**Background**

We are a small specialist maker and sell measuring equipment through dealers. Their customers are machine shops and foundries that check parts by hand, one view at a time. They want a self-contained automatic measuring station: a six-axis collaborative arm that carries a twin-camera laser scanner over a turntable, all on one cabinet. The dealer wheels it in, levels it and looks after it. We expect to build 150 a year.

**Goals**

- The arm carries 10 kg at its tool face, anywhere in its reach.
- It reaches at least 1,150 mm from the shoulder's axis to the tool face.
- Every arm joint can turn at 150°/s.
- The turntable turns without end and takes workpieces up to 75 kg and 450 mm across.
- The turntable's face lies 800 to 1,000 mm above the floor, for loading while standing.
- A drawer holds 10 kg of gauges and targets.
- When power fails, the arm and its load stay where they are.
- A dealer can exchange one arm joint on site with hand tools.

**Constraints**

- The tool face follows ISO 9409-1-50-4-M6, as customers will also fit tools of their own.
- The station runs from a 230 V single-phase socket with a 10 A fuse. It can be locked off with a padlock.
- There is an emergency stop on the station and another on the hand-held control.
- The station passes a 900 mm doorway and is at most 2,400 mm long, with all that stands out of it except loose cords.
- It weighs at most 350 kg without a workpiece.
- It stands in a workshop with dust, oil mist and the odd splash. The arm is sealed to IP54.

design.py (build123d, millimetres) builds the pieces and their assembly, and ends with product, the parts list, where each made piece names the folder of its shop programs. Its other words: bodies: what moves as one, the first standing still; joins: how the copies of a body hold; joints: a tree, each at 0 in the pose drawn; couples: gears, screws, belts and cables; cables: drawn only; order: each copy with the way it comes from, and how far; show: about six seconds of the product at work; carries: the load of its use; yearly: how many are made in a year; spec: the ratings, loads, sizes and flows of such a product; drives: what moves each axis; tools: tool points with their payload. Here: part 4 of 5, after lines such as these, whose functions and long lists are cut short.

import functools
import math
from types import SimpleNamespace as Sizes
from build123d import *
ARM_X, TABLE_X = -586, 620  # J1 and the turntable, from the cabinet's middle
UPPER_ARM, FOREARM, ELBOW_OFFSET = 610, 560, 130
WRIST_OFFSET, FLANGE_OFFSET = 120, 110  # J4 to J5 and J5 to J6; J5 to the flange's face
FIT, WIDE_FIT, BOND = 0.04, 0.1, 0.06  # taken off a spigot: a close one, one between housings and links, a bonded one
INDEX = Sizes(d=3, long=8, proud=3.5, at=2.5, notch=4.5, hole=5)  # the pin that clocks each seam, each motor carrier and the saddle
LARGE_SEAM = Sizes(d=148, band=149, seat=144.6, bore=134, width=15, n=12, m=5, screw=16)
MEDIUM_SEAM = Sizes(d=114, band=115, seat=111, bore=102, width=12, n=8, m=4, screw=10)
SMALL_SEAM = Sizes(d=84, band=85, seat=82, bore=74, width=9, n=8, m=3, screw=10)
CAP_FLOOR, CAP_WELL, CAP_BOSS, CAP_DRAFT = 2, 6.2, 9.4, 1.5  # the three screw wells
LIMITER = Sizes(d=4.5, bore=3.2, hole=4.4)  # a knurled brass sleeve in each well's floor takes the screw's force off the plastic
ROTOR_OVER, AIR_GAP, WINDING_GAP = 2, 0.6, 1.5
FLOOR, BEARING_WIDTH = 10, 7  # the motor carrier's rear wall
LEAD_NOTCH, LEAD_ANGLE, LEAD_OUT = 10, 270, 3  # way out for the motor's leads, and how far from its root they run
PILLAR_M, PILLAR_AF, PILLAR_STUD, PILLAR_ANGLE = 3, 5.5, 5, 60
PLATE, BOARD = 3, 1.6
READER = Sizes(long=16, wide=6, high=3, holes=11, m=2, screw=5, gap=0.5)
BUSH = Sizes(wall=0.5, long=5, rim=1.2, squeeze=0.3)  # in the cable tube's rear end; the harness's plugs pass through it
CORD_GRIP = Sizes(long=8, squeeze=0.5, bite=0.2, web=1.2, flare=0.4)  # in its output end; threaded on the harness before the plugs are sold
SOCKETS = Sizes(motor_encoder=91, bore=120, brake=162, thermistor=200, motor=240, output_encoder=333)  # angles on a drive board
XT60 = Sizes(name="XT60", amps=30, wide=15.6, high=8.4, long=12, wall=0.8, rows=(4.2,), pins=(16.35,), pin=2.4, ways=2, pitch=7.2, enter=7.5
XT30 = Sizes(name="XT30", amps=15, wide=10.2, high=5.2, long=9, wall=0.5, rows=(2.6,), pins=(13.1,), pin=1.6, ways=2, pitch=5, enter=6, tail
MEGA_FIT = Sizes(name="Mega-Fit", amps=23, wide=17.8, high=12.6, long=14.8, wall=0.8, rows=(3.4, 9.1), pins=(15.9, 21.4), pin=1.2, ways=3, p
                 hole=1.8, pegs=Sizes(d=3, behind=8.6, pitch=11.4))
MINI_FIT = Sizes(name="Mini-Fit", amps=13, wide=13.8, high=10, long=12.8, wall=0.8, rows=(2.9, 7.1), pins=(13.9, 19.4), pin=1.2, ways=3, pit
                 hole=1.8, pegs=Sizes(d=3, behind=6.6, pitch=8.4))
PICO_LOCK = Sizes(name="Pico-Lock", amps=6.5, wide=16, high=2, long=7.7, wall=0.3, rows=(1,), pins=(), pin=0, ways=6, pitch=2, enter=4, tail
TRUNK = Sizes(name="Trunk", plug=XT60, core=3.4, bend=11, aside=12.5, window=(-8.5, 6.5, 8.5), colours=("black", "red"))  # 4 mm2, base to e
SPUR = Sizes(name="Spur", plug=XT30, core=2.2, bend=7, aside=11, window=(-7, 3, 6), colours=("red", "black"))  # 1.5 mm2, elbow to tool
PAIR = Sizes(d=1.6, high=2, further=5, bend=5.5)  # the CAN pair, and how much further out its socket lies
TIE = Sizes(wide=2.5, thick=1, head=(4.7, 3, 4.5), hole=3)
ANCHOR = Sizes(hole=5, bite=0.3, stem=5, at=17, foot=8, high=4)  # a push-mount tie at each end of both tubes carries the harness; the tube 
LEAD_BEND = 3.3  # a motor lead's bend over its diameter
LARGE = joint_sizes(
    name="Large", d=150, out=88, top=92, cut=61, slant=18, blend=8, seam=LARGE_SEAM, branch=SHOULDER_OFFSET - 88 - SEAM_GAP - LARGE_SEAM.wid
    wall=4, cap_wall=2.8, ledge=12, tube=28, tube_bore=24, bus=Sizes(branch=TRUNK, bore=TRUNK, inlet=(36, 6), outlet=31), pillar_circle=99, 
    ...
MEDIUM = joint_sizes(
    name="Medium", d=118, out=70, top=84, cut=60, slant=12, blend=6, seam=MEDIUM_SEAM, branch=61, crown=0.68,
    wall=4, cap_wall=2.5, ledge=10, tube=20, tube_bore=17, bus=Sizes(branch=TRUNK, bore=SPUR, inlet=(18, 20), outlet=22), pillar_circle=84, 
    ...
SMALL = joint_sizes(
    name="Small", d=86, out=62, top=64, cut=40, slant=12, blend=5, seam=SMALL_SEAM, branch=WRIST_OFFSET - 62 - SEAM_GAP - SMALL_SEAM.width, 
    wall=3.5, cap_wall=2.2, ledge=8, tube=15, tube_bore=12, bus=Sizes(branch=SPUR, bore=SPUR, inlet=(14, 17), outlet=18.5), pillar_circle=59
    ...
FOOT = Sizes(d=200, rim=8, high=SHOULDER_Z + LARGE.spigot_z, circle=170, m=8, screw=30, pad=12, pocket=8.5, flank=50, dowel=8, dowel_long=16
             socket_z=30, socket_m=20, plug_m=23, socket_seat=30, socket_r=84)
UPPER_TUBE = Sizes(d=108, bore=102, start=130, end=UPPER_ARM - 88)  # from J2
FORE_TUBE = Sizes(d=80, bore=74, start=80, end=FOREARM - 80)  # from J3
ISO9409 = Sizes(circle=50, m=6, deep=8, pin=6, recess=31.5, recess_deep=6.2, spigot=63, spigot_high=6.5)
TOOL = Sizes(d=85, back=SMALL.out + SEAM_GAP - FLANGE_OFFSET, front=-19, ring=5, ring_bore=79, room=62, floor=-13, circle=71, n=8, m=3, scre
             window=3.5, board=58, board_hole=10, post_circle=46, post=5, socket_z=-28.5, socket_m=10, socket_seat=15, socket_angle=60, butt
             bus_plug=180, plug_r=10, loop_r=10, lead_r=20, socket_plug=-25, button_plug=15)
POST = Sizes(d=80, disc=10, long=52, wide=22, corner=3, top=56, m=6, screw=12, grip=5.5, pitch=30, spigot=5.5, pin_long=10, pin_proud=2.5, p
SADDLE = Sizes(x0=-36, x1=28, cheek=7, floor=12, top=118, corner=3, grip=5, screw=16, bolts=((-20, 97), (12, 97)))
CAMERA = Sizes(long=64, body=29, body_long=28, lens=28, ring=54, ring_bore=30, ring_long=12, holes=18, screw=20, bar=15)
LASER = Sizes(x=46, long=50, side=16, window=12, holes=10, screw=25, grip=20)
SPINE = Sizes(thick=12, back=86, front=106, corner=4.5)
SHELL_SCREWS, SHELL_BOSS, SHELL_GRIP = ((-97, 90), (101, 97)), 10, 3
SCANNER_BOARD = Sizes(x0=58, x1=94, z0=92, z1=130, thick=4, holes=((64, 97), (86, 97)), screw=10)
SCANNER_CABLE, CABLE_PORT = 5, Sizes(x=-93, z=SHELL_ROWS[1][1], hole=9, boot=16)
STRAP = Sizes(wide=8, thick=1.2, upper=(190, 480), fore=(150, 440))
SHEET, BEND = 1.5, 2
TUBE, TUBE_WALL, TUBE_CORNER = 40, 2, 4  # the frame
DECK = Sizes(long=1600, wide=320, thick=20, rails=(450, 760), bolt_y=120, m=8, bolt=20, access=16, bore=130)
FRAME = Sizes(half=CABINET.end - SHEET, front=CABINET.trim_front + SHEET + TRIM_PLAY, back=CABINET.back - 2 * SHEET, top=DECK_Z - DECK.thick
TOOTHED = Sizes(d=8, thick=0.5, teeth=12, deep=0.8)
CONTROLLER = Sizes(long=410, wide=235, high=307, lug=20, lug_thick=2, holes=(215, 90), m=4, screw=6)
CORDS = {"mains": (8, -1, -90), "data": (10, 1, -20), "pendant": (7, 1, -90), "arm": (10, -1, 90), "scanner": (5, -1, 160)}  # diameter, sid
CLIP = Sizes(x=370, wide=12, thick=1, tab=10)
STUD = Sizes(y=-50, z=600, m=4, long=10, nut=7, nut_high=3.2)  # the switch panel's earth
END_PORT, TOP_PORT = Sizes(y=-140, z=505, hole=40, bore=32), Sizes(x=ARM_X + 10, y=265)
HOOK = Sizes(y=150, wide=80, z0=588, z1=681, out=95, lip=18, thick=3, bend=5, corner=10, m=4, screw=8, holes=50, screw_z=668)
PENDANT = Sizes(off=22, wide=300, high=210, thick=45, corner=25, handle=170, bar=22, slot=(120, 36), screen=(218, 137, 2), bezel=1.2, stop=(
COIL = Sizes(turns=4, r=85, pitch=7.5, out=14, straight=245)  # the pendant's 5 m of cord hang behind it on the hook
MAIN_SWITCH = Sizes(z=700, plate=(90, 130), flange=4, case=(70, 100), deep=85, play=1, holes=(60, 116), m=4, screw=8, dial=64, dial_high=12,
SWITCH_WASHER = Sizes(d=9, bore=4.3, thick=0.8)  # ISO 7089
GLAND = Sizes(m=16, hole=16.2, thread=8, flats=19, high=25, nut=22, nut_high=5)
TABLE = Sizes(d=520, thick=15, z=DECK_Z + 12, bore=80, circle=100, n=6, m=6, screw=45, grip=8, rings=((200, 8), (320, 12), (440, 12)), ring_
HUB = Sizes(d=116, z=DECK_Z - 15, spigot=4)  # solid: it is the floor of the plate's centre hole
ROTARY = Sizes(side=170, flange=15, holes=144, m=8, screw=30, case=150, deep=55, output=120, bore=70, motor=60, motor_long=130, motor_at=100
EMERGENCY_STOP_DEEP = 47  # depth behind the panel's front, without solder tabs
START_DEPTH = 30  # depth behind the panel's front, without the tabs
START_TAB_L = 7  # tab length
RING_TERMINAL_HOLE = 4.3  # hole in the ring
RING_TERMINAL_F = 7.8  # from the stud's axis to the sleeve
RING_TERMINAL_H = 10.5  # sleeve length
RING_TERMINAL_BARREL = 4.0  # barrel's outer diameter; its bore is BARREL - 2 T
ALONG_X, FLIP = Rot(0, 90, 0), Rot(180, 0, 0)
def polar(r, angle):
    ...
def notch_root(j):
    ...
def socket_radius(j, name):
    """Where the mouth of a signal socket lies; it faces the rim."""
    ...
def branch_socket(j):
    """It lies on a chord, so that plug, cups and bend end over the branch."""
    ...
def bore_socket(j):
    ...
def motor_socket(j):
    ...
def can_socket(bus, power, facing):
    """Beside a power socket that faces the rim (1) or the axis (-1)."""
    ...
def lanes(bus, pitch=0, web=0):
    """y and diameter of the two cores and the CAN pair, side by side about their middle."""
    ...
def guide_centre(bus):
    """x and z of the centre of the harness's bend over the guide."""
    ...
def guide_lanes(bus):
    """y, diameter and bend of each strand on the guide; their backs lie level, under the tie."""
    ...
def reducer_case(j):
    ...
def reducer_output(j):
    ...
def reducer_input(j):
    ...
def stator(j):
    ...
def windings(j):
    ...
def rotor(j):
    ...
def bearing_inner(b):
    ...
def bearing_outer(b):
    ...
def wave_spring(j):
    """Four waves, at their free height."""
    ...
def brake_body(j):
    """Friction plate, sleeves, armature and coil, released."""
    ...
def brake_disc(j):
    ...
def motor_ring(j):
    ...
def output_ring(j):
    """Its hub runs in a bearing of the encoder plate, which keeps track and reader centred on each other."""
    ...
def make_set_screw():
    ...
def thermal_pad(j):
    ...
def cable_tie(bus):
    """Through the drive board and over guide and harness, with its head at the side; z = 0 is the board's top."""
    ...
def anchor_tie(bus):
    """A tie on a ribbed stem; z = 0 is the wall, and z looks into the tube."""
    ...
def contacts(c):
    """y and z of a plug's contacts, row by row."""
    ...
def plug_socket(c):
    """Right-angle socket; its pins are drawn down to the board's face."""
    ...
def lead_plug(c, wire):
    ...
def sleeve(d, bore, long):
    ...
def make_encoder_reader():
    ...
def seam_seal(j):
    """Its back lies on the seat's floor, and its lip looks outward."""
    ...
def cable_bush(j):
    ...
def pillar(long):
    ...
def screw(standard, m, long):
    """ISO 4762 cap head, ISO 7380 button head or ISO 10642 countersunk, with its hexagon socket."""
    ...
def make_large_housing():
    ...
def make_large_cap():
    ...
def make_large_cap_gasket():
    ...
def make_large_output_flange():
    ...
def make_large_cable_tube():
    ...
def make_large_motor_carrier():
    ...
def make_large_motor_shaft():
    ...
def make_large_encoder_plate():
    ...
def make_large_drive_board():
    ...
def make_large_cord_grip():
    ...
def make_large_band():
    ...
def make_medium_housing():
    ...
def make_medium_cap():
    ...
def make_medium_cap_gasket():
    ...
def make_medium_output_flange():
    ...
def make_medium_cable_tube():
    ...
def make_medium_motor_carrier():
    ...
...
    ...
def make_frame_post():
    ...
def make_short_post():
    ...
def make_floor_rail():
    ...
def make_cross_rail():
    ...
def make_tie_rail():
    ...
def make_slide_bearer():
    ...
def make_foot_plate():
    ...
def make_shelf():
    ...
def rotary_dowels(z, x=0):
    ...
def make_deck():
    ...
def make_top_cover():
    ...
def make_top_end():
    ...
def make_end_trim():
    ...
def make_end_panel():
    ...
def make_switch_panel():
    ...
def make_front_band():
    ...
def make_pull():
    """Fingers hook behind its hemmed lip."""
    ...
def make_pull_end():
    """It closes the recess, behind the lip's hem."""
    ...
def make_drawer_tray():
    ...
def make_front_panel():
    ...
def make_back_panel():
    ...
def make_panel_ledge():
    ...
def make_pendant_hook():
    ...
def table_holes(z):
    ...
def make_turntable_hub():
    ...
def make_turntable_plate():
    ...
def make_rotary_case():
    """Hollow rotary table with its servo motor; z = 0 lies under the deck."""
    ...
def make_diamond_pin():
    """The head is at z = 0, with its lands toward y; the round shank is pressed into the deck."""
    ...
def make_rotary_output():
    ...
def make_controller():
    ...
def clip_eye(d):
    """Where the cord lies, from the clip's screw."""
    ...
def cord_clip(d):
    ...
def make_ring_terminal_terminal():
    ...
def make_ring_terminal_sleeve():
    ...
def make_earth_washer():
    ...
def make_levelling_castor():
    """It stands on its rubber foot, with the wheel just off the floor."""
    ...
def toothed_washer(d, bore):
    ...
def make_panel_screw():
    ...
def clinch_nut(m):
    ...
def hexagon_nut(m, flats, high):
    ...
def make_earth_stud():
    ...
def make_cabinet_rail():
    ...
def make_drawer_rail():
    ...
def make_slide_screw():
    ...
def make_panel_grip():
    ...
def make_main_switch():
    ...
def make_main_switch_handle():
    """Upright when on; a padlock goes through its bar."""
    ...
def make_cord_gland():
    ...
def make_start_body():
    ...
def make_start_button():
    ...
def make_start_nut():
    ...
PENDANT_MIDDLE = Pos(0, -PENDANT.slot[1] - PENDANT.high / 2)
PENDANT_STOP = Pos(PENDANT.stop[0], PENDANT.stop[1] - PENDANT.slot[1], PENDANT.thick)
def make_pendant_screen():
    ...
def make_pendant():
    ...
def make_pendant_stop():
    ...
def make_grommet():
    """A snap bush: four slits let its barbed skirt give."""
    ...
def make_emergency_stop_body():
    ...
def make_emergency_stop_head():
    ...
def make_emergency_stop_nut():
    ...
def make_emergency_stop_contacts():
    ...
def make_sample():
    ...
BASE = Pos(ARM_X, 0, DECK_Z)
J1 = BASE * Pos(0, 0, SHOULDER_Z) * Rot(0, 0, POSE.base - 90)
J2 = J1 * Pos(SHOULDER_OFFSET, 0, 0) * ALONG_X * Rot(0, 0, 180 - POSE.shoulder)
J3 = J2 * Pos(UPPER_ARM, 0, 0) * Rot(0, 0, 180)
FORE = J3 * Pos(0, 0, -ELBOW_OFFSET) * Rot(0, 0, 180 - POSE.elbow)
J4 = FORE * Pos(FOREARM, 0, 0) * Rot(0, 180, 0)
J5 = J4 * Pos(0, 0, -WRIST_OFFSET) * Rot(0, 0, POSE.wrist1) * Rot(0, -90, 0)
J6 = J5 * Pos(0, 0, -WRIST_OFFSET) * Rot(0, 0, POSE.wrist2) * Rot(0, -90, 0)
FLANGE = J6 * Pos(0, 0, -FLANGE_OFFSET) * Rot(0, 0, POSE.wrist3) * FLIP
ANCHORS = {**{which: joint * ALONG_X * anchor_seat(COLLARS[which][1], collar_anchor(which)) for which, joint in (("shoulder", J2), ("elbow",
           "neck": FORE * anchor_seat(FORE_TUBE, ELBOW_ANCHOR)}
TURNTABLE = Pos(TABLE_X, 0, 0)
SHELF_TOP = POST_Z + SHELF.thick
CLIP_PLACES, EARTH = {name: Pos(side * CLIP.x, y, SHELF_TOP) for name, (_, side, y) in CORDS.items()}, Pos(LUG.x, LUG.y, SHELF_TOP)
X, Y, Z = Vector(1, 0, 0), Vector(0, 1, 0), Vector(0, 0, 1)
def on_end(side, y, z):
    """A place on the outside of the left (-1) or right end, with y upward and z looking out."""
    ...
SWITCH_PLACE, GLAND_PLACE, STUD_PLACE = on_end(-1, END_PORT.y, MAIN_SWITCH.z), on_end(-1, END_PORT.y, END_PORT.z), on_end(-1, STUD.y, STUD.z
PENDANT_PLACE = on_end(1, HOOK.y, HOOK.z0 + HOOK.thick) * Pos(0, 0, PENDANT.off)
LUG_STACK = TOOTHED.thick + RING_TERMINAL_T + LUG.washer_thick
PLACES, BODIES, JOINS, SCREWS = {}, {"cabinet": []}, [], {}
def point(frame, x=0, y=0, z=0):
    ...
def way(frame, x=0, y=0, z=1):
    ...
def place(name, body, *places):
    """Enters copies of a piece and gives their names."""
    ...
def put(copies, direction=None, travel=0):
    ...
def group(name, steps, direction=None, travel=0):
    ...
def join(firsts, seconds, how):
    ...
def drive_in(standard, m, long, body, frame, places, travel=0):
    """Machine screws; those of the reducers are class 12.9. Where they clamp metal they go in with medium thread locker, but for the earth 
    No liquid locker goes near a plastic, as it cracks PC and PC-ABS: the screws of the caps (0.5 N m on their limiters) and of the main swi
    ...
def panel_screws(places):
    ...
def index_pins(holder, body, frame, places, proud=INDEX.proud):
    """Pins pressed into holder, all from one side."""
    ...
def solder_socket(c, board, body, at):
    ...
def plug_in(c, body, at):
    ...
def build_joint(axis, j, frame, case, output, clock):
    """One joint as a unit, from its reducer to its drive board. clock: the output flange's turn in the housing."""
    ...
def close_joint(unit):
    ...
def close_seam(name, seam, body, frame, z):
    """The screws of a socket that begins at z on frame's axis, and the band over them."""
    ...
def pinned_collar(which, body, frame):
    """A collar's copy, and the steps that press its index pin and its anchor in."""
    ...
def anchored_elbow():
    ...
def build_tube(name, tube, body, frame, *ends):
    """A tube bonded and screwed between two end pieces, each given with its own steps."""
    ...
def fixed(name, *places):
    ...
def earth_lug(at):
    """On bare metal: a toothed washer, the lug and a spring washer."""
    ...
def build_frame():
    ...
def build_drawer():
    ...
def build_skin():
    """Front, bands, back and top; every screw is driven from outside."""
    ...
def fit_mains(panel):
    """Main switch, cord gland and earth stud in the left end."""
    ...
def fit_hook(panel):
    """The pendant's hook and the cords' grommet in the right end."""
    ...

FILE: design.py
def build_cabinet():
    rotary, (rails, drawer) = TURNTABLE * Pos(0, 0, FRAME.top), build_drawer()
    first, second = rotary_dowels(FRAME.top - ROTARY.dowel_long / 2, TABLE_X)
    deck, dowels = fixed("Deck", Pos(0, 0, FRAME.top)), fixed("Drive dowel", first) + fixed("Diamond pin", second)
    join(dowels, deck, "press")
    steps = [*build_frame(), put(fixed("Controller", Pos(0, 0, SHELF_TOP)), Z, 320), *[put(fixed(f"Cord clip {d}", CLIP_PLACES[name]), Z, 20) for name, (d, *_) in CORDS.items()], *earth_lug(EARTH),
             *drive_in("ISO7380", CONTROLLER.m, CONTROLLER.screw, "cabinet", Pos(), [Pos(x, y, SHELF_TOP + CONTROLLER.lug_thick) for x, y in CONTROLLER_SCREWS]
                       + [at * Pos(0, 0, 2 * CLIP.thick) for at in CLIP_PLACES.values()] + [EARTH * Pos(0, 0, LUG_STACK)], 330), *rails,
             *group("deck", [put(deck), put(dowels, -Z, 20), put(fixed("Rotary drive case", rotary) + place("Rotary drive output", "turntable", rotary), -Z, 20),
                             *drive_in("ISO4762", ROTARY.m, ROTARY.screw, "cabinet", rotary, [Pos(x, y, -ROTARY.flange) * FLIP for x, y in ROTARY_BOLTS])], Z, 250),
             *[{"put": step["put"], "path": [[0, 0, -DECK.bolt - TUBE - 15], [2 * TUBE, 0, 0], [0, -2 * C.back, 0]]}
               for step in drive_in("ISO4762", DECK.m, DECK.bolt, "cabinet", Pos(), [Pos(x, y, FRAME.top - TUBE_WALL) * FLIP for x, y in DECK_BOLTS])], *build_skin(), *drawer]
    for side, name, sheet, fit in ((-1, "left end", "Switch panel", fit_mains), (1, "right end", "End panel", fit_hook)):
        trim, panel = fixed("End trim", Pos(side * (C.end + C.half + C.gap) / 2, 0, 0)), fixed(sheet, Plane.YZ.offset(side * (C.end - SHEET / 2) - SHEET / 2).location)
        join(trim, panel, "weld")
        steps += [*group(name, [put(trim), put(panel, X * side, 10), *fit(panel)], X * side, 100), *panel_screws([on_end(side, y, z) for y, z in END_SCREWS])]
    pendant = fixed("Pendant", PENDANT_PLACE) + fixed("Pendant screen", PENDANT_PLACE) + place("Pendant stop", "pendant stop", PENDANT_PLACE * PENDANT_STOP)
    join(pendant[:1], ["Pendant hook-1"], "rests")
    return steps + [{"put": pendant, "path": [[0, 0, HOOK.lip + HOOK.thick], [HOOK.out, 0, 0]]},
                    put(place("Turntable hub", "turntable", TURNTABLE * Pos(0, 0, HUB.z)), Z, 40), put(place("Turntable plate", "turntable", TURNTABLE * Pos(0, 0, TABLE.z)), Z, 20),
                    *drive_in("ISO4762", TABLE.m, TABLE.screw, "turntable", TURNTABLE, table_holes(TABLE.z + TABLE.grip))]

def build_foot():
    foot, pins = place("Foot", "cabinet", BASE), place("Foot dowel", "cabinet", *[BASE * at for at in foot_dowels(-FOOT.dowel_long / 2)])
    socket = BASE * FOOT_SOCKET
    plug = place("Base plug", "cabinet", socket)
    join(pins, ["Deck-1"], "press")
    return [put(pins, Z, 20), put(foot, Z, 20), *drive_in("ISO4762", FOOT.m, FOOT.screw, "cabinet", BASE, foot_bolts(FOOT.pad), 80), put(place("Base socket", "cabinet", socket), Y, 30), put(plug, Y, 30)]


def build_tool():
    out, back = way(FLANGE), way(FLANGE, z=-1)
    flange, light, board = place("Tool flange", "tool", FLANGE), place("Light ring", "tool", FLANGE), place("Tool board", "tool", FLANGE * Pos(0, 0, TOOL_BOARD_Z - BOARD))
    join(light, flange, "glue")  # clear silicone, which also seals the lamps' windows
    inside_ = [put(flange), put(place(f"Pillar {TOOL.post}", "tool", *[FLANGE * at for at in tool_posts(TOOL.floor)]), back, 20),
               *group("tool board", [put(board), solder_socket(SPUR.plug, board, "tool", FLANGE * TOOL_INLET)], back, 15),
               *drive_in("ISO7380", PILLAR_M, 5, "tool", FLANGE, tool_posts(TOOL_BOARD_Z - BOARD)), plug_in(SPUR.plug, "tool", FLANGE * TOOL_INLET),
               put(light, back, 15), put(place("Tool body", "tool", FLANGE), back, 15), *drive_in("ISO4762", TOOL.m, TOOL.screw, "tool", FLANGE, tool_screws(TOOL.front + TOOL.grip)),
               *[put(place(name, "tool", FLANGE * at), way(FLANGE * at), 20) for name, at in zip(("Tool socket", "Teach button"), TOOL_PORTS)]]
    return [*group("tool end", inside_, out, 25), *close_seam("Small band", SMALL_SEAM, "tool", FLANGE, TOOL.back)]


def build_scanner():
    def carried(name, *places):
        return place(name, "tool", *[FLANGE * at for at in places])

    out, near, far = way(FLANGE), way(FLANGE, 0, 1, 0), way(FLANGE, 0, -1, 0)
    optics = [put(carried("Optical spine", Pos()))]
    for at in POD_PLACES:
        optics += [put(carried("Camera", at) + carried("Camera light", at), way(FLANGE * at), 20), *drive_in("ISO4762", 3, CAMERA.screw, "tool", FLANGE, camera_holes(at, -CAMERA.long - CAMERA.bar))]
    boot = carried("Cable boot", PORT_PLACE)
    optics += [put(carried("Laser group", LASER_PLACE), out, 20), *drive_in("ISO4762", 3, LASER.screw, "tool", FLANGE, laser_holes(-LASER.grip)),
               put(carried("Scanner board", Pos()), near, 20), *drive_in("ISO4762", 3, SCANNER_BOARD.screw, "tool", FLANGE, scanner_board_holes(SPINE.thick / 2 + SCANNER_BOARD.thick)),
               put(carried("Far shell", Pos()), far, 50), put(boot, near, 20), put(carried("Near shell", Pos()), near, 50),
               *[step for side in (-1, 1) for step in drive_in("ISO4762", 3, 8, "tool", FLANGE, shell_screws(side, SPINE.thick / 2 + SHELL_GRIP), 45)],
               put(carried("Spacer sleeve", *saddle_bolts(SPINE.thick / 2)), near, 20), put(carried("Spacer sleeve", *saddle_bolts(-HANDLE)), far, 20)]
    post, pin = carried("Bracket post", Pos()), carried("Tool pin", iso_pin(-POST.pin_proud)[0])
    join(pin, post, "press")
    return [*group("bracket", [put(post), put(pin, way(FLANGE, z=-1), 15), index_pins(post, "tool", FLANGE, post_pins())], out, 20),
            *drive_in("ISO4762", POST.m, POST.screw, "tool", FLANGE, iso_holes(POST.grip), 70),
            put(carried("Bracket saddle", Pos()), out, 20), *drive_in("ISO4762", POST.m, SADDLE.screw, "tool", FLANGE, post_top_holes(POST.top + SADDLE.grip), 80),
            *group("scanner", optics, out, 80), put(carried("Shoulder screw", *saddle_bolts(CHEEK + SADDLE.cheek)), near, 65)]


def clock(frame, socket):
    """How far the socket that takes a joint's output is turned about the joint's axis."""
    x = (frame.inverse() * socket).x_axis.direction
    return math.degrees(math.atan2(x.Y, x.X))


UPPER, LOWER = J2 * ALONG_X, FORE * ALONG_X  # z runs along each tube
UNITS = [build_joint("base", LARGE, J1, "shoulder", "cabinet", clock(J1, BASE)), build_joint("shoulder", LARGE, J2, "upper arm", "shoulder", clock(J2, J1 * ALONG_X)),
         build_joint("elbow", MEDIUM, J3, "upper arm", "forearm", clock(J3, FORE)), build_joint("wrist 1", SMALL, J4, "forearm", "wrist 1 link", clock(J4, J5 * ALONG_X)),
         build_joint("wrist 2", SMALL, J5, "wrist 1 link", "wrist 2 link", clock(J5, J6 * ALONG_X)), build_joint("wrist 3", SMALL, J6, "wrist 2 link", "tool", clock(J6, FLANGE))]


def mount(k, direction):
    return group(f"J{k + 1}", UNITS[k].steps, direction, 30)


ORDER = [*build_cabinet(), *build_foot(),
         *mount(0, Z), *close_seam("Large band", LARGE_SEAM, "cabinet", BASE, FOOT.high - LARGE_SEAM.width),
         *mount(1, way(J2)), *close_seam("Large band", LARGE_SEAM, "shoulder", J1 * ALONG_X, LARGE.branch),
         *group("upper arm", build_tube("Upper arm tube", UPPER_TUBE, "upper arm", UPPER, pinned_collar("shoulder", "upper arm", UPPER), pinned_collar("elbow", "upper arm", J3 * ALONG_X)), way(UPPER), 30),
         *close_seam("Large collar band", LARGE_SEAM, "upper arm", UPPER, LARGE.branch),
         *mount(2, way(UPPER)), *close_seam("Medium collar band", MEDIUM_SEAM, "upper arm", J3 * ALONG_X, MEDIUM.branch),
         *group("forearm", build_tube("Forearm tube", FORE_TUBE, "forearm", LOWER, anchored_elbow(), pinned_collar("wrist", "forearm", J4 * ALONG_X)), way(J3, z=-1), 30),
         *close_seam("Medium band", MEDIUM_SEAM, "forearm", FORE, ELBOW_SEAT),
         *mount(3, way(LOWER)), *close_seam("Small collar band", SMALL_SEAM, "forearm", J4 * ALONG_X, SMALL.branch),
         *mount(4, way(J4, z=-1)), *close_seam("Small band", SMALL_SEAM, "wrist 1 link", J5 * ALONG_X, SMALL.branch),
         *mount(5, way(J5, z=-1)), *close_seam("Small band", SMALL_SEAM, "wrist 2 link", J6 * ALONG_X, SMALL.branch),
         *build_tool(), *[step for unit in UNITS for step in close_joint(unit)], *build_scanner()]
STRAPS = {"upper arm": [UPPER * Pos(0, 0, s) for s in STRAP.upper], "forearm": [LOWER * Pos(0, 0, s) * Rot(0, 0, 60) for s in STRAP.fore]}
for link, spots in STRAPS.items():
    straps = place(f"{link.capitalize()} strap", link, *spots)
    join(straps, [f"{link.capitalize()} tube-1"], "tie")
    ORDER.append({"put": straps, "in_place": "tied"})
ORDER.append(put(place("Sample", "turntable", TURNTABLE * Pos(0, 0, TABLE.z + TABLE.thick)), Z, 30))
join(["Sample-1"], ["Turntable plate-1"], "rests")


# ================================================================ cables
def via(body, frame, at, direction):
    return [body, point(frame, *at), way(frame, *direction)]


def cable(d, finish, points):
    return {"d": d, "finish": finish, "through": points}


def abreast(bus, body, frame, at, direction, web=0):
    """A station of the harness: its two cores and its CAN pair, side by side along frame's y."""
    return [via(body, frame * Pos(0, y), at, direction) for y, _ in lanes(bus, web=web)]


def plugged(bus, body, socket, facing):
    """The station at which the harness leaves a power plug's cups, and the CAN socket beside it."""
    c = bus.plug
    return [*[via(body, socket, (c.tail + c.cups, y, z), (1, 0, 0)) for y, z in contacts(c)[::-1]], via(body, can_socket(bus, socket, facing), (0, 0, PAIR.high), (1, 0, 0))]


def backward(stations):
    return [[[body, at, [-v for v in direction]] for body, at, direction in station] for station in stations[::-1]]


def bend_down(body, frame, r):
    """A quarter circle from frame's origin: along x at first, down at last."""
    return [via(body, frame * Pos(0, 0, -r) * Rot(0, angle, 0), (0, 0, r), (1, 0, 0)) for angle in (0, 30, 60, 90)]


def to_radius(socket, y, r):
    """How far before a socket's mouth a lead at y is r from the joint's axis."""
    axis = socket.inverse().position
    return axis.X + math.sqrt(r ** 2 - (y - axis.Y) ** 2)


def through_bore(unit):
    """From the plug under the tie, round the guide, down the cable tube and through the cord grip. The harness twists between tie and grip only, and lies slack there in one loose turn."""
    j, bus, over = unit.j, unit.j.bus.bore, unit.top * Rot(0, 0, SOCKETS.bore + 180)
    (x, z), twist, wander = guide_centre(bus), (unit.clock - SOCKETS.bore) % 360 - 180, j.tube_bore / 2 - bus.core - PAIR.d
    bends = zip(*[[via(unit.case, over, (-x - TIE.wide, -y, z + r), (1, 0, 0)), *bend_down(unit.case, over * Pos(-x, -y, z + r), r)] for y, _, r in guide_lanes(bus)])
    fall = (j.tube_end - j.face_z - CORD_GRIP.long) / 7
    slack = [abreast(bus, unit.output, unit.frame * Rot(0, 0, SOCKETS.bore + 180 + twist * k / 7), (*polar(wander, 90 * k), j.tube_end - k * fall), (*polar(wander * math.pi / 2, 90 * k + 90), -fall), WIDE_FIT)
             for k in range(2, 6)]
    return [plugged(bus, unit.case, unit.top * bore_socket(j), -1), *bends, *slack, *[abreast(bus, unit.output, unit.exit, (0, 0, s), (0, 0, 1), CORD_GRIP.web) for s in (-CORD_GRIP.long, BUSH.rim)]]


def through_branch(unit, z=0):
    """From the plug over the board's rim, down beside the motor carrier and out into the branch, at z above its middle."""
    j, bus, socket = unit.j, unit.j.bus.branch, branch_socket(unit.j)
    strands = [*[(y, high, bus.bend) for y, high in contacts(bus.plug)[::-1]], (-bus.aside, PAIR.high, PAIR.bend)]
    bends = zip(*[bend_down(unit.case, unit.top * socket * Pos(to_radius(socket, y, j.cable_r) - r, y, high), r) for y, high, r in strands])
    turn = unit.frame * Pos(j.cable_r + bus.bend, 0, z + bus.bend)
    return [plugged(bus, unit.case, unit.top * socket, 1), *bends, *[abreast(bus, unit.case, turn * Rot(0, -angle, 0), (-bus.bend, 0, 0), (0, 0, -1), CORD_GRIP.web) for angle in (0, 30, 60, 90)]]


def anchored(bus, body, which, along, turn=0):
    """The station in an anchor's loop. along: 1 if the harness runs toward the joint at this end of the tube, else -1; turn: of the strands about their run."""
    return abreast(bus, body, ANCHORS[which] * Pos(0, 0, ANCHOR.high + bus.core / 2) * Rot(turn, 0, 0), (0, 0, 0), (along, 0, 0))


def tool_loop():
    """From the cord grip through a loop of slack in the tool body to the tool board."""
    r, bend, start = TOOL.loop_r, SPUR.bend, SMALL.out + SMALL_SEAM.width + BUSH.rim - FLANGE_OFFSET
    frame, rise = FLANGE * Rot(0, 0, TOOL.bus_plug) * Pos(0, 0, start + bend), TOOL_BOARD_Z - BOARD - SPUR.plug.rows[0] - start - bend
    out = [abreast(SPUR, "tool", frame * Pos(bend, 0, -bend) * Rot(0, -angle, 0), (0, 0, bend), (1, 0, 0), CORD_GRIP.web) for angle in (60, 30)]
    turns = [abreast(SPUR, "tool", frame * Pos(x, r, rise * share) * Rot(0, 0, angle), (0, -r, 0), (1, 0, slope), CORD_GRIP.web)
             for x, angle, share, slope in ((bend, 0, 0, 0), (bend, 60, 0, 0), (bend, 120, 0, 0), (bend, 180, 0, 0), (-bend, 180, 0, 0), (-bend, 240, 0.2, 0.3), (-bend, 300, 0.6, 0.35))]
    return [*out, *turns, *backward([plugged(SPUR, "tool", FLANGE * TOOL_INLET, -1)])]


def harness(bus, stations):
    return [cable(d, f"{colour} silicone", list(points)) for (_, d), colour, points in zip(lanes(bus), (*bus.colours, "white"), zip(*stations))]


def cores(n, d, finish, body, points):
    """n wires side by side. points: frame, place and direction; the wires lie along each frame's y."""
    return [cable(d, finish, [via(body, frame * Pos(0, (k - (n - 1) / 2) * d), at, direction) for frame, at, direction in points]) for k in range(n)]


def in_notch(j, r, lean=1):
    """Place and direction of a lead that enters the carrier's notch at r, and of its end on the windings; where these lie further in, it leans toward them."""
    outermost = notch_root(j) + LEAD_OUT + (len(j.plug.rows) - 1) * j.motor.wire
    inward = lean * max(0, outermost - (j.motor.d / 2 - j.motor.rim - 1))
    return [((r, 0, j.brake_z - 2), (-inward / FLOOR / 2, 0, -1)), ((r - inward, 0, j.floor_z - WINDING_GAP), (-1.5 * inward / FLOOR, 0, -1))]


def motor_leads(unit):
    """From the back of the motor's plug over the board's rim, and down through the carrier's notch to the windings."""
    j, c, wire, socket, leads = unit.j, unit.j.plug, unit.j.motor.wire, motor_socket(unit.j), []
    for y, z in contacts(c):
        row, bend = c.rows.index(z), LEAD_BEND * wire
        rim = j.plate_d / 2 + wire / 2 + 1.8 + row * (wire + 0.2)
        notch = unit.frame * Rot(0, 0, LEAD_ANGLE) * Pos(0, y / c.pitch * wire)
        past_leg = [via(unit.case, notch * Pos(0, y / c.pitch * wire / 2), (rim, 4 * wire, (j.brake_z + j.plate_z) / 2), (-0.1, -0.9, -1))] if j.header[2] else []
        leads.append(cable(wire, "red silicone", [via(unit.case, unit.top * socket, (c.tail, y, z), (1, 0, 0)),
                                                  *bend_down(unit.case, unit.top * socket * Pos(max(to_radius(socket, y, rim) - bend, c.tail + WIDE_FIT), y, z), bend), *past_leg,
                                                  *[via(unit.case, notch, *station) for station in in_notch(j, notch_root(j) + LEAD_OUT + row * wire)]]))
    return leads


def joint_leads(unit):
    """Motor, thermistor, brake and readers: up past the drive board's rim and into their sockets. The cores of a reader or a thermistor lie in one sheath."""
    j, frame, top = unit.j, unit.frame, unit.j.board_z + BOARD

    def at(radius, angle, z, *direction):
        return frame * Rot(0, 0, angle), (radius, 0, z), direction

    def lead(name, n, d, finish, *start):
        angle = getattr(SOCKETS, name)
        return cores(n, d, finish, unit.case, [*start, at(j.plate_d / 2 + d / 2 + 1.4, angle, j.board_z - d / 2, 0, 0, 1), at(socket_radius(j, name), angle, top + PAIR.high, -1, 0, 0)])

    by_brake = j.brake.d / 2 + 1.5
    return [*motor_leads(unit),
            *lead("thermistor", 1, 1.2, "yellow silicone", *[at(r, LEAD_ANGLE, z, -lean, 0, 1) for (r, _, z), (lean, *_) in in_notch(j, by_brake, 0.5)[::-1]],
                  at(by_brake, LEAD_ANGLE - 18, j.brake_z + 5, 0, -1, 0.2), at(by_brake + 1, LEAD_ANGLE - 40, j.brake_z + 8, 0.2, -1, 0.2), at(j.plate_d / 2 + 1.6, SOCKETS.thermistor + 8, j.brake_z + 16, 0.1, -1, 1)),
            *lead("brake", 2, 1.2, "black silicone", at(j.brake.d / 2, SOCKETS.brake - 10, j.brake_z + j.brake.long - 3, 1, 0, 0.6), at(j.plate_d / 2 + 2, SOCKETS.brake - 3, j.plate_z - 2, 0, 0, 1)),
            *[one for name, r in zip(("motor_encoder", "output_encoder"), j.tracks)
              for one in lead(name, 1, 1.5, "white plastic", *[at(radius, getattr(SOCKETS, name), j.plate_z - READER.high / 2, 1, 0, 0) for radius in (r + READER.wide / 2, j.plate_d / 2 - 4)])]]


def service_loop():
    """The scanner's cable lies in two bights on the top, behind the foot. They pay out what J1 winds up over its whole travel, and have no turn in them that could kink."""
    z = SHEET + SCANNER_CABLE / 2
    return [via("cabinet", BASE, at, direction) for at, direction in (
        ((-22, 281, 32), (-1, 0.6, 0)), ((-95, 308, z), (-1, 0.1, 0)), ((-172, 316, z), (-1, 0, 0)), ((-202, 286, z), (0, -1, 0)), ((-172, 256, z), (1, -0.1, 0)), ((-22, 228, z), (1, -0.15, 0)),
        ((4, 198, z), (0, -1, 0)), ((-26, 170, z), (-1, 0.1, 0)), ((-120, 186, z), (-1, 0, 0)), ((-150, 156, 12), (0, -1, 0.3)), ((-122, 126, 42), (1, -0.2, 0.9)), ((-76, 108, 100), (0.4, -0.7, 0.8)))]


def pendant_coil():
    """Turn inside turn over the hook, and from the innermost up into the pendant."""
    d, low = CORDS["pendant"][0], Pos(0, -COIL.straight)
    centre = on_end(1, HOOK.y, HOOK.z0 + HOOK.thick - math.sqrt((COIL.r - d / 2) ** 2 - (HOOK.wide / 2) ** 2)) * Pos(0, 0, COIL.out)
    turn = [(low, -90, 0.5), (low, -45, 0.25), (low, 0, 0), *[(Pos(), angle, 0) for angle in range(0, 181, 45)], (low, 180, 0), (low, 225, -0.25)]
    coil = [via("cabinet", centre * half * Rot(0, 0, angle), (COIL.r + (k + more) * COIL.pitch, 0, 0), (0, 1, 0)) for k in reversed(range(COIL.turns)) for half, angle, more in turn]
    return [*coil[:-1], via("cabinet", centre * low, (-COIL.r / 2, -COIL.r / 2, d), (1, 0, 0.2)), via("cabinet", PENDANT_PLACE * PENDANT_MIDDLE, (0, -PENDANT.high / 2, PENDANT.thick / 2), (0, 1, 0))]


def clipped(name):
    """A cord from the controller's side through the clip that takes its pull."""
    d, side, y = CORDS[name]
    return [via("cabinet", WORLD, (side * CONTROLLER.long / 2, 0.5 * y, SHELF_TOP + 60), (side, 0, 0)),
            *[via("cabinet", CLIP_PLACES[name] * Pos(side * x, 0), clip_eye(d), (side, 0, 0)) for x in (-CLIP.wide, CLIP.wide)]]


def through_end(name, above):
    """A clipped cord that leaves by the right end's grommet."""
    return [*clipped(name), *[via("cabinet", on_end(1, END_PORT.y, END_PORT.z), (0, above, out), (0, 0, 1)) for out in (-60, 20)]]


def under_switch(across, deep, up):
    """One of the cord grips in the floor of the main switch's case."""
    return via("cabinet", SWITCH_PLACE, (across, -MAIN_SWITCH.case[1] / 2, -deep), (0, up, 0))


U = UNITS
LUG_MOUTH = (RING_TERMINAL_F + RING_TERMINAL_H, 0, TOOTHED.thick + RING_TERMINAL_BARREL / 2)
WORLD, BOX_TOP = Pos(), SHELF_TOP + CONTROLLER.high
PORT = Pos(TOP_PORT.x, TOP_PORT.y, C.top)
HARNESS = [
    *harness(TRUNK, [*through_bore(U[0]), *[abreast(TRUNK, "cabinet", BASE * FOOT_SOCKET * Rot(0, 0, 90), (0, 0, -deep), (0, 0, 1)) for deep in (54, 14)]]),
    *harness(TRUNK, through_bore(U[1]) + backward(through_branch(U[0]))),
    *harness(TRUNK, [*through_branch(U[1], 15), anchored(TRUNK, "upper arm", "shoulder", -1),
                     abreast(TRUNK, "upper arm", UPPER * Pos(-UPPER_TUBE.bore / 3, 0, UPPER_ARM / 2) * Rot(0, 0, 90), (0, 0, 0), (0, 0, 1), CORD_GRIP.web),
                     anchored(TRUNK, "upper arm", "elbow", 1), *backward(through_branch(U[2], 15))]),
    *harness(SPUR, [*through_bore(U[2]), anchored(SPUR, "forearm", "neck", -1, 180), anchored(SPUR, "forearm", "wrist", 1), *backward(through_branch(U[3], 15))]),
    *harness(SPUR, through_bore(U[3]) + backward(through_branch(U[4]))),
    *harness(SPUR, through_bore(U[4]) + backward(through_branch(U[5]))),
    *harness(SPUR, through_bore(U[5]) + tool_loop()),
    *[wire for n, port, angle in zip((4, 2), TOOL_PORTS, (TOOL.socket_plug, TOOL.button_plug))
      for wire in cores(n, 1, "black silicone", "tool", [(FLANGE * port, (0, 0, -9), (0, 0, -1)), (FLANGE * Rot(0, 0, angle - 45), (*polar(TOOL.lead_r + 6, 60), TOOL.socket_z + 2), (1, -0.3, 0.5)),
                                                         (FLANGE * Rot(0, 0, angle), (TOOL.lead_r, 0, TOOL_BOARD_Z - BOARD - 1.5), (-1, 0, 0))])]]
STRAP_EYES = [via(link, at, ((tube.d + SCANNER_CABLE) / 2 + STRAP.thick, 0, 0), (0, 0, 1)) for (link, spots), tube in zip(STRAPS.items(), (UPPER_TUBE, FORE_TUBE)) for at in spots]
SCANNER_LEADS = [cable(d, "black plastic", [via("tool", FLANGE, at, direction) for at, direction in points]) for d, points in (
    (4, [((CABLE_PORT.x, 0, CABLE_PORT.z + 7), (0.2, 0, 1)), ((-75, 3, 66), (1, 0.3, 0.2)), ((-55, 8.5, 75), (1, 0.1, 0.6)), ((-28, 8.5, 83), (1, 0, 0)), ((20, 8.5, 83), (1, 0, 0)),
         ((50, 9, 80), (1, 0.2, 0)), ((72, 9, SCANNER_BOARD.z0), (0, 0, 1))]),
    (3, [((SCANNER_BOARD.x0, 9, 112), (-1, 0.3, 0)), ((42, 11, 110), (-1, 0, 0)), ((15, 0, 110), (-1, 0, 0)), ((-30, 0, 110), (-1, 0, 0)), ((-51, 0, 107), (-1, 0, 0))]),
    (3, [((SCANNER_BOARD.x1, 8, 122), (1, 0, 0)), ((114, 6, 124), (1, 0, 0.2))]),
    *[(1, [((SCANNER_BOARD.x0 + 10, 8 + y, SCANNER_BOARD.z1), (0, 0, 1)), ((LASER.x + LASER.side / 2, 4 + y, 140), (-1, 0, 0))]) for y in (0, 1)])]
OUTSIDE = [
    cable(SCANNER_CABLE, "black rubber", [
        *clipped("scanner"), via("cabinet", WORLD, (-570, 230, 330), (-0.2, 0.2, 1)), via("cabinet", PORT, (-6, 20, -150), (0, -0.1, 1)), via("cabinet", PORT, (-6, 0, 0), (0, 0, 1)), *service_loop(),
        via("shoulder", BASE, (-84, 66, 122), (-0.6, -1, 0.2)), via("shoulder", BASE, (-112, 5, 146), (0, -1, 0.7)), via("shoulder", BASE, (-53, -83, 209), (1, -0.3, 0.6)), via("upper arm", J2, (112, 22, -84), (1, -0.5, 0.2)),
        *STRAP_EYES[:2], via("upper arm", J2, (555, 72, -95), (0.8, 0.4, -0.7)), via("forearm", FORE, (15, 35, -68), (1, 0.2, 0)), *STRAP_EYES[2:], via("forearm", FORE, (FOREARM + 20, 68, 10), (1, 0.25, 0.3)),
        via("wrist 2 link", FLANGE, (-10, -72, -105), (0.4, 0.1, 1)), via("tool", FLANGE, (-8, -54, -22), (-0.4, 0.1, 1)), via("tool", FLANGE, (-78, -26, 20), (-1, 0.1, 0)),
        via("tool", FLANGE, (-125, -20, 0), (-1, 0.3, -0.5)), via("tool", FLANGE, (-143, 4, -6), (0, 1, 0.4)), via("tool", FLANGE, (-120, 16, 12), (1, -0.3, 0.3)),
        via("tool", FLANGE * PORT_PLACE, (0, 0, CABLE_PORT.boot), (0, 0, -1)), via("tool", FLANGE * PORT_PLACE, (0, 0, -7), (0, 0, -1))]),
    cable(10, "black rubber", [*clipped("arm"), via("cabinet", WORLD, (-550, 160, 330), (-0.2, 0.3, 1)), via("cabinet", PORT, (5, -10, -150), (0, 0.1, 1)), via("cabinet", PORT, (5, 0, 0), (0, 0, 1)),
                               via("cabinet", BASE, (34, 222, 50), (-0.2, -1, 0)), via("cabinet", BASE * FOOT_SOCKET, (0, 0, 66), (0, 0, -1))]),
    cable(8, "orange rubber", [via("cabinet", WORLD, (150, 60, BOX_TOP), (0, 0, 1)), via("cabinet", WORLD, (210, 65, BOX_TOP + 45), (1, 0.1, 0)), via("cabinet", WORLD, (420, 90, BOX_TOP + 50), (1, 0.1, 0.1)),
                               via("cabinet", TURNTABLE, (0, ROTARY.motor_at, FRAME.top - ROTARY.deep - ROTARY.motor_long), (0, 0, 1))]),
    *[cable(5, finish, [via("cabinet", WORLD, (-150, y, BOX_TOP), (0, 0, 1)), via("cabinet", WORLD, (-200, y, BOX_TOP + 40), (-1, 0, 0)), via("cabinet", WORLD, (-340, y - 20, BOX_TOP + 45), (-1, -0.3, 0.1)),
                        via("cabinet", at, (0, 0, -deep - 90), (0, 0, 1)), via("cabinet", at, (0, 0, -deep), (0, 0, 1))])
      for finish, y, at, deep in (("yellow rubber", -50, STOP_PLACE, EMERGENCY_STOP_DEEP), ("grey rubber", -80, START_PLACE, START_DEPTH + START_TAB_L))],
    cable(3.5, "green plastic", [via("cabinet", WORLD, (CONTROLLER.long / 2, 90, SHELF_TOP + 120), (1, 0, 0)), via("cabinet", EARTH, (30, 0, 60), (1, 0, -0.4)), via("cabinet", EARTH, (55, 0, 20), (0, 0, -1)),
                                 via("cabinet", EARTH, LUG_MOUTH, (-1, 0, 0))]),
    cable(3.5, "green plastic", [under_switch(-25, 20, -1), via("cabinet", STUD_PLACE * Pos(0, 0, SHEET), LUG_MOUTH, (-1, 0, 0))]),
    cable(CORDS["mains"][0], "black rubber", [via("cabinet", GLAND_PLACE, (0, -300, 170), (0, 3, -1)), *[via("cabinet", GLAND_PLACE, (0, 0, z), (0, 0, -1)) for z in (GLAND.high + 5, -GLAND.thread - 5)],
                                              under_switch(0, 65, 1)]),
    cable(CORDS["mains"][0], "black rubber", [*clipped("mains"), via("cabinet", WORLD, (-760, -150, 300), (-1, -0.1, 0.9)), under_switch(20, 65, 1)]),
    cable(CORDS["data"][0], "black rubber", [*through_end("data", 6), via("cabinet", WORLD, (C.end + 170, END_PORT.y, END_PORT.z + 170), (1, 0, 1.7))]),  # up to the computer's stand
    cable(CORDS["pendant"][0], "black rubber", [*through_end("pendant", -7), via("cabinet", WORLD, (C.end + 75, END_PORT.y + 10, 380), (0, 0.1, -1)), *pendant_coil()])]


if __name__ == "__main__":
    def copies(name, piece):
        return [at * piece for at in PLACES[name]]

    assembly = Compound(children=[
        *copies("Large housing", make_large_housing()),  # Large housing
        *copies("Large cap", make_large_cap()),  # Large cap
        *copies("Large cap gasket", make_large_cap_gasket()),  # Large cap gasket
        *copies("Large band", make_large_band()),  # Large band
        *copies("Large collar band", make_large_band()),  # Large collar band
        *copies("Large output flange", make_large_output_flange()),  # Large output flange
        *copies("Large cable tube", make_large_cable_tube()),  # Large cable tube
        *copies("Large motor carrier", make_large_motor_carrier()),  # Large motor carrier
        *copies("Large motor shaft", make_large_motor_shaft()),  # Large motor shaft
        *copies("Large encoder plate", make_large_encoder_plate()),  # Large encoder plate
        *copies("Large drive board", make_large_drive_board()),  # Large drive board
        *copies("Large reducer case", reducer_case(LARGE)),  # Large reducer case
        *copies("Large reducer output", reducer_output(LARGE)),  # Large reducer output
        *copies("Large reducer input", reducer_input(LARGE)),  # Large reducer input
        *copies("Large stator", stator(LARGE)),  # Large stator
        *copies("Large windings", windings(LARGE)),  # Large windings
        *copies("Large rotor", rotor(LARGE)),  # Large rotor
        *copies("Large bearing inner", bearing_inner(LARGE.bearing)),  # Large bearing inner
        *copies("Large bearing outer", bearing_outer(LARGE.bearing)),  # Large bearing outer
        *copies("Large wave spring", wave_spring(LARGE)),  # Large wave spring
        *copies("Large brake", brake_body(LARGE)),  # Large brake
        *copies("Large brake disc", brake_disc(LARGE)),  # Large brake disc
        *copies("Large motor ring", motor_ring(LARGE)),  # Large motor ring
        *copies("Large output ring", output_ring(LARGE)),  # Large output ring
        *copies("Large encoder bearing inner", bearing_inner(LARGE.steady)),  # Large encoder bearing inner
        *copies("Large encoder bearing outer", bearing_outer(LARGE.steady)),  # Large encoder bearing outer
        *copies("Large thermal pad", thermal_pad(LARGE)),  # Large thermal pad
        *copies("Large cable bush", cable_bush(LARGE)),  # Large cable bush
        *copies("Large cord grip", make_large_cord_grip()),  # Large cord grip
        *copies("Large seam seal", seam_seal(LARGE)),  # Large seam seal
        *copies("Medium housing", make_medium_housing()),  # Medium housing
        *copies("Medium cap", make_medium_cap()),  # Medium cap
        *copies("Medium cap gasket", make_medium_cap_gasket()),  # Medium cap gasket
        *copies("Medium band", make_medium_band()),  # Medium band
        *copies("Medium collar band", make_medium_band()),  # Medium collar band
        *copies("Medium output flange", make_medium_output_flange()),  # Medium output flange
        *copies("Medium cable tube", make_medium_cable_tube()),  # Medium cable tube
        *copies("Medium motor carrier", make_medium_motor_carrier()),  # Medium motor carrier
        *copies("Medium motor shaft", make_medium_motor_shaft()),  # Medium motor shaft
        *copies("Medium encoder plate", make_medium_encoder_plate()),  # Medium encoder plate
        *copies("Medium drive board", make_medium_drive_board()),  # Medium drive board
        *copies("Medium reducer case", reducer_case(MEDIUM)),  # Medium reducer case
        *copies("Medium reducer output", reducer_output(MEDIUM)),  # Medium reducer output
        *copies("Medium reducer input", reducer_input(MEDIUM)),  # Medium reducer input
        *copies("Medium stator", stator(MEDIUM)),  # Medium stator
        *copies("Medium windings", windings(MEDIUM)),  # Medium windings
        *copies("Medium rotor", rotor(MEDIUM)),  # Medium rotor
        *copies("Medium bearing inner", bearing_inner(MEDIUM.bearing)),  # Medium bearing inner
        *copies("Medium bearing outer", bearing_outer(MEDIUM.bearing)),  # Medium bearing outer
        *copies("Medium wave spring", wave_spring(MEDIUM)),  # Medium wave spring
        *copies("Medium brake", brake_body(MEDIUM)),  # Medium brake
        *copies("Medium brake disc", brake_disc(MEDIUM)),  # Medium brake disc
        *copies("Medium motor ring", motor_ring(MEDIUM)),  # Medium motor ring
        *copies("Medium output ring", output_ring(MEDIUM)),  # Medium output ring
        *copies("Medium encoder bearing inner", bearing_inner(MEDIUM.steady)),  # Medium encoder bearing inner
        *copies("Medium encoder bearing outer", bearing_outer(MEDIUM.steady)),  # Medium encoder bearing outer
        *copies("Medium thermal pad", thermal_pad(MEDIUM)),  # Medium thermal pad
        *copies("Medium cable bush", cable_bush(MEDIUM)),  # Medium cable bush
        *copies("Medium cord grip", make_medium_cord_grip()),  # Medium cord grip
        *copies("Medium seam seal", seam_seal(MEDIUM)),  # Medium seam seal
        *copies("Small housing", make_small_housing()),  # Small housing
        *copies("Small cap", make_small_cap()),  # Small cap
        *copies("Small cap gasket", make_small_cap_gasket()),  # Small cap gasket
        *copies("Small band", make_small_band()),  # Small band

        *copies("Small collar band", make_small_band()),  # Small collar band
        *copies("Small output flange", make_small_output_flange()),  # Small output flange
        *copies("Small cable tube", make_small_cable_tube()),  # Small cable tube
        *copies("Small motor carrier", make_small_motor_carrier()),  # Small motor carrier
        *copies("Small motor shaft", make_small_motor_shaft()),  # Small motor shaft
        *copies("Small encoder plate", make_small_encoder_plate()),  # Small encoder plate
        *copies("Small drive board", make_small_drive_board()),  # Small drive board
        *copies("Small reducer case", reducer_case(SMALL)),  # Small reducer case
        *copies("Small reducer output", reducer_output(SMALL)),  # Small reducer output
        *copies("Small reducer input", reducer_input(SMALL)),  # Small reducer input
        *copies("Small stator", stator(SMALL)),  # Small stator
        *copies("Small windings", windings(SMALL)),  # Small windings
        *copies("Small rotor", rotor(SMALL)),  # Small rotor
        *copies("Small bearing inner", bearing_inner(SMALL.bearing)),  # Small bearing inner
        *copies("Small bearing outer", bearing_outer(SMALL.bearing)),  # Small bearing outer
        *copies("Small wave spring", wave_spring(SMALL)),  # Small wave spring
        *copies("Small brake", brake_body(SMALL)),  # Small brake
        *copies("Small brake disc", brake_disc(SMALL)),  # Small brake disc
        *copies("Small motor ring", motor_ring(SMALL)),  # Small motor ring
        *copies("Small output ring", output_ring(SMALL)),  # Small output ring
        *copies("Small encoder bearing inner", bearing_inner(SMALL.steady)),  # Small encoder bearing inner
        *copies("Small encoder bearing outer", bearing_outer(SMALL.steady)),  # Small encoder bearing outer
        *copies("Small thermal pad", thermal_pad(SMALL)),  # Small thermal pad
        *copies("Small cable bush", cable_bush(SMALL)),  # Small cable bush
        *copies("Small cord grip", make_small_cord_grip()),  # Small cord grip
        *copies("Small seam seal", seam_seal(SMALL)),  # Small seam seal
        *copies("Foot", make_foot()),  # Foot
        *copies("Shoulder collar", make_shoulder_collar()),  # Shoulder collar
        *copies("Elbow collar", make_elbow_collar()),  # Elbow collar
        *copies("Wrist collar", make_wrist_collar()),  # Wrist collar
        *copies("Upper arm tube", make_upper_arm_tube()),  # Upper arm tube
        *copies("Forearm tube", make_forearm_tube()),  # Forearm tube
        *copies("Elbow", make_elbow()),  # Elbow
        *copies("Tool body", make_tool_body()),  # Tool body
        *copies("Tool flange", make_tool_flange()),  # Tool flange
        *copies("Light ring", make_light_ring()),  # Light ring
        *copies("Tool board", make_tool_board()),  # Tool board
        *copies("Bracket post", make_bracket_post()),  # Bracket post
        *copies("Bracket saddle", make_bracket_saddle()),  # Bracket saddle
        *copies("Optical spine", make_optical_spine()),  # Optical spine
        *copies("Near shell", make_near_shell()),  # Near shell
        *copies("Far shell", make_far_shell()),  # Far shell
        *copies("Long rail", make_long_rail()),  # Long rail
        *copies("Frame post", make_frame_post()),  # Frame post
        *copies("Short post", make_short_post()),  # Short post
        *copies("Floor rail", make_floor_rail()),  # Floor rail
        *copies("Cross rail", make_cross_rail()),  # Cross rail
        *copies("Foot plate", make_foot_plate()),  # Foot plate
        *copies("Shelf", make_shelf()),  # Shelf
        *copies("Deck", make_deck()),  # Deck
        *copies("Top cover", make_top_cover()),  # Top cover
        *copies("Top end", make_top_end()),  # Top end
        *copies("Front panel", make_front_panel()),  # Front panel
        *copies("Back panel", make_back_panel()),  # Back panel
        *copies("End panel", make_end_panel()),  # End panel
        *copies("Tie rail", make_tie_rail()),  # Tie rail
        *copies("Slide bearer", make_slide_bearer()),  # Slide bearer
        *copies("Pull end", make_pull_end()),  # Pull end
        *copies("Drawer tray", make_drawer_tray()),  # Drawer tray
        *copies("Panel ledge", make_panel_ledge()),  # Panel ledge
        *copies("Switch panel", make_switch_panel()),  # Switch panel
        *copies("Pendant hook", make_pendant_hook()),  # Pendant hook
        *copies("Front band", make_front_band()),  # Front band
        *copies("Pull", make_pull()),  # Pull
        *copies("End trim", make_end_trim()),  # End trim
        *copies("Turntable hub", make_turntable_hub()),  # Turntable hub
        *copies("Turntable plate", make_turntable_plate()),  # Turntable plate
        *copies("Encoder reader", make_encoder_reader()),  # Encoder reader
        *copies("Pillar 5", pillar(5)),  # Pillar 5
        *copies("Pillar 6", pillar(6)),  # Pillar 6
        *copies("Pillar 10", pillar(10)),  # Pillar 10
        *copies("Pillar 15", pillar(15)),  # Pillar 15
        *copies("Base socket", make_base_socket()),  # Base socket
        *copies("Base plug", make_base_plug()),  # Base plug
        *copies("Tool socket", make_tool_socket()),  # Tool socket
        *copies("Teach button", make_teach_button()),  # Teach button
        *copies("Foot dowel", dowel(FOOT.dowel, FOOT.dowel_long)),  # Foot dowel
        *copies("Drive dowel", dowel(ROTARY.dowel, ROTARY.dowel_long)),  # Drive dowel
        *copies("Diamond pin", make_diamond_pin()),  # Diamond pin
        *copies("Tool pin", dowel(ISO9409.pin, POST.pin_long)),  # Tool pin
        *copies("Index pin", dowel(INDEX.d, INDEX.long)),  # Index pin
        *copies("Set screw", make_set_screw()),  # Set screw
        *copies("Shoulder screw", make_shoulder_screw()),  # Shoulder screw
        *copies("Trunk tie", cable_tie(TRUNK)),  # Trunk tie
        *copies("Spur tie", cable_tie(SPUR)),  # Spur tie
        *copies("Trunk guide", make_trunk_guide()),  # Trunk guide
        *copies("Spur guide", make_spur_guide()),  # Spur guide
        *copies("Trunk anchor", anchor_tie(TRUNK)),  # Trunk anchor
        *copies("Spur anchor", anchor_tie(SPUR)),  # Spur anchor
        *copies("XT60 socket", plug_socket(XT60)),  # XT60 socket
        *copies("XT60 plug", lead_plug(XT60, TRUNK.core)),  # XT60 plug
        *copies("XT30 socket", plug_socket(XT30)),  # XT30 socket
        *copies("XT30 plug", lead_plug(XT30, SPUR.core)),  # XT30 plug
        *copies("Mega-Fit socket", plug_socket(MEGA_FIT)),  # Mega-Fit socket
        *copies("Mega-Fit plug", lead_plug(MEGA_FIT, LARGE.motor.wire)),  # Mega-Fit plug
        *copies("Mini-Fit socket", plug_socket(MINI_FIT)),  # Mini-Fit socket
        *copies("Mini-Fit plug", lead_plug(MINI_FIT, MEDIUM.motor.wire)),  # Mini-Fit plug
        *copies("Pico-Lock socket", plug_socket(PICO_LOCK)),  # Pico-Lock socket
        *copies("Pico-Lock plug", lead_plug(PICO_LOCK, SMALL.motor.wire)),  # Pico-Lock plug
        *copies("Cap limiter", sleeve(LIMITER.d, LIMITER.bore, CAP_FLOOR)),  # Cap limiter
        *copies("Switch washer", sleeve(SWITCH_WASHER.d, SWITCH_WASHER.bore, SWITCH_WASHER.thick)),  # Switch washer
        *copies("Camera", make_camera()),  # Camera
        *copies("Camera light", make_camera_light()),  # Camera light
        *copies("Laser group", make_laser_group()),  # Laser group
        *copies("Scanner board", make_scanner_board()),  # Scanner board
        *copies("Cable boot", make_cable_boot()),  # Cable boot
        *copies("Spacer sleeve", make_spacer_sleeve()),  # Spacer sleeve
        *copies("Upper arm strap", cable_strap(UPPER_TUBE)),  # Upper arm strap
        *copies("Forearm strap", cable_strap(FORE_TUBE)),  # Forearm strap
        *copies("Rotary drive case", make_rotary_case()),  # Rotary drive case
        *copies("Rotary drive output", make_rotary_output()),  # Rotary drive output
        *copies("Controller", make_controller()),  # Controller
        *copies("Cord clip 5", cord_clip(5)),  # Cord clip 5
        *copies("Cord clip 7", cord_clip(7)),  # Cord clip 7
        *copies("Cord clip 8", cord_clip(8)),  # Cord clip 8
        *copies("Cord clip 10", cord_clip(10)),  # Cord clip 10
        *copies("Earth lug", make_ring_terminal_terminal()),  # Earth lug
        *copies("Earth lug sleeve", make_ring_terminal_sleeve()),  # Earth lug sleeve
        *copies("Earth washer", make_earth_washer()),  # Earth washer
        *copies("Toothed washer", toothed_washer(TOOTHED.d, RING_TERMINAL_HOLE)),  # Toothed washer
        *copies("Earth stud", make_earth_stud()),  # Earth stud
        *copies("Earth nut", hexagon_nut(STUD.m, STUD.nut, STUD.nut_high)),  # Earth nut
        *copies("Clinch nut M4", clinch_nut(4)),  # Clinch nut M4
        *copies("Cabinet rail", make_cabinet_rail()),  # Cabinet rail
        *copies("Drawer rail", make_drawer_rail()),  # Drawer rail
        *copies("Slide screw", make_slide_screw()),  # Slide screw
        *copies("Panel grip", make_panel_grip()),  # Panel grip
        *copies("Main switch", make_main_switch()),  # Main switch
        *copies("Main switch handle", make_main_switch_handle()),  # Main switch handle
        *copies("Cord gland", make_cord_gland()),  # Cord gland
        *copies("Gland nut", hexagon_nut(GLAND.m, GLAND.nut, GLAND.nut_high)),  # Gland nut
        *copies("Start body", make_start_body()),  # Start body
        *copies("Start button", make_start_button()),  # Start button
        *copies("Start nut", make_start_nut()),  # Start nut
        *copies("Pendant", make_pendant()),  # Pendant
        *copies("Pendant screen", make_pendant_screen()),  # Pendant screen
        *copies("Pendant stop", make_pendant_stop()),  # Pendant stop
        *copies("Levelling castor", make_levelling_castor()),  # Levelling castor
        *copies("Grommet", make_grommet()),  # Grommet
        *copies("Stop body", make_emergency_stop_body()),  # Stop body
        *copies("Stop head", make_emergency_stop_head()),  # Stop head
        *copies("Stop nut", make_emergency_stop_nut()),  # Stop nut
        *copies("Stop contacts", make_emergency_stop_contacts()),  # Stop contacts
        *copies("Sample", make_sample()),  # Sample
        *copies("Panel screw", make_panel_screw()),  # Panel screw
        *copies("Button screw M3x5", screw("ISO7380", 3, 5)),  # Button screw M3x5
        *copies("Button screw M3x6", screw("ISO7380", 3, 6)),  # Button screw M3x6
        *copies("Button screw M4x6", screw("ISO7380", 4, 6)),  # Button screw M4x6
        *copies("Button screw M4x8", screw("ISO7380", 4, 8)),  # Button screw M4x8
        *copies("Cap screw M2x5", screw("ISO4762", 2, 5)),  # Cap screw M2x5
        *copies("Cap screw M2.5x16", screw("ISO4762", 2.5, 16)),  # Cap screw M2.5x16
        *copies("Cap screw M2.5x20", screw("ISO4762", 2.5, 20)),  # Cap screw M2.5x20
        *copies("Cap screw M3x8", screw("ISO4762", 3, 8)),  # Cap screw M3x8
        *copies("Cap screw M3x10", screw("ISO4762", 3, 10)),  # Cap screw M3x10
        *copies("Cap screw M3x16", screw("ISO4762", 3, 16)),  # Cap screw M3x16
        *copies("Cap screw M3x20", screw("ISO4762", 3, 20)),  # Cap screw M3x20
        *copies("Cap screw M3x25", screw("ISO4762", 3, 25)),  # Cap screw M3x25
        *copies("Cap screw M4x10", screw("ISO4762", 4, 10)),  # Cap screw M4x10
        *copies("Cap screw M4x25", screw("ISO4762", 4, 25)),  # Cap screw M4x25
        *copies("Cap screw M4x30", screw("ISO4762", 4, 30)),  # Cap screw M4x30
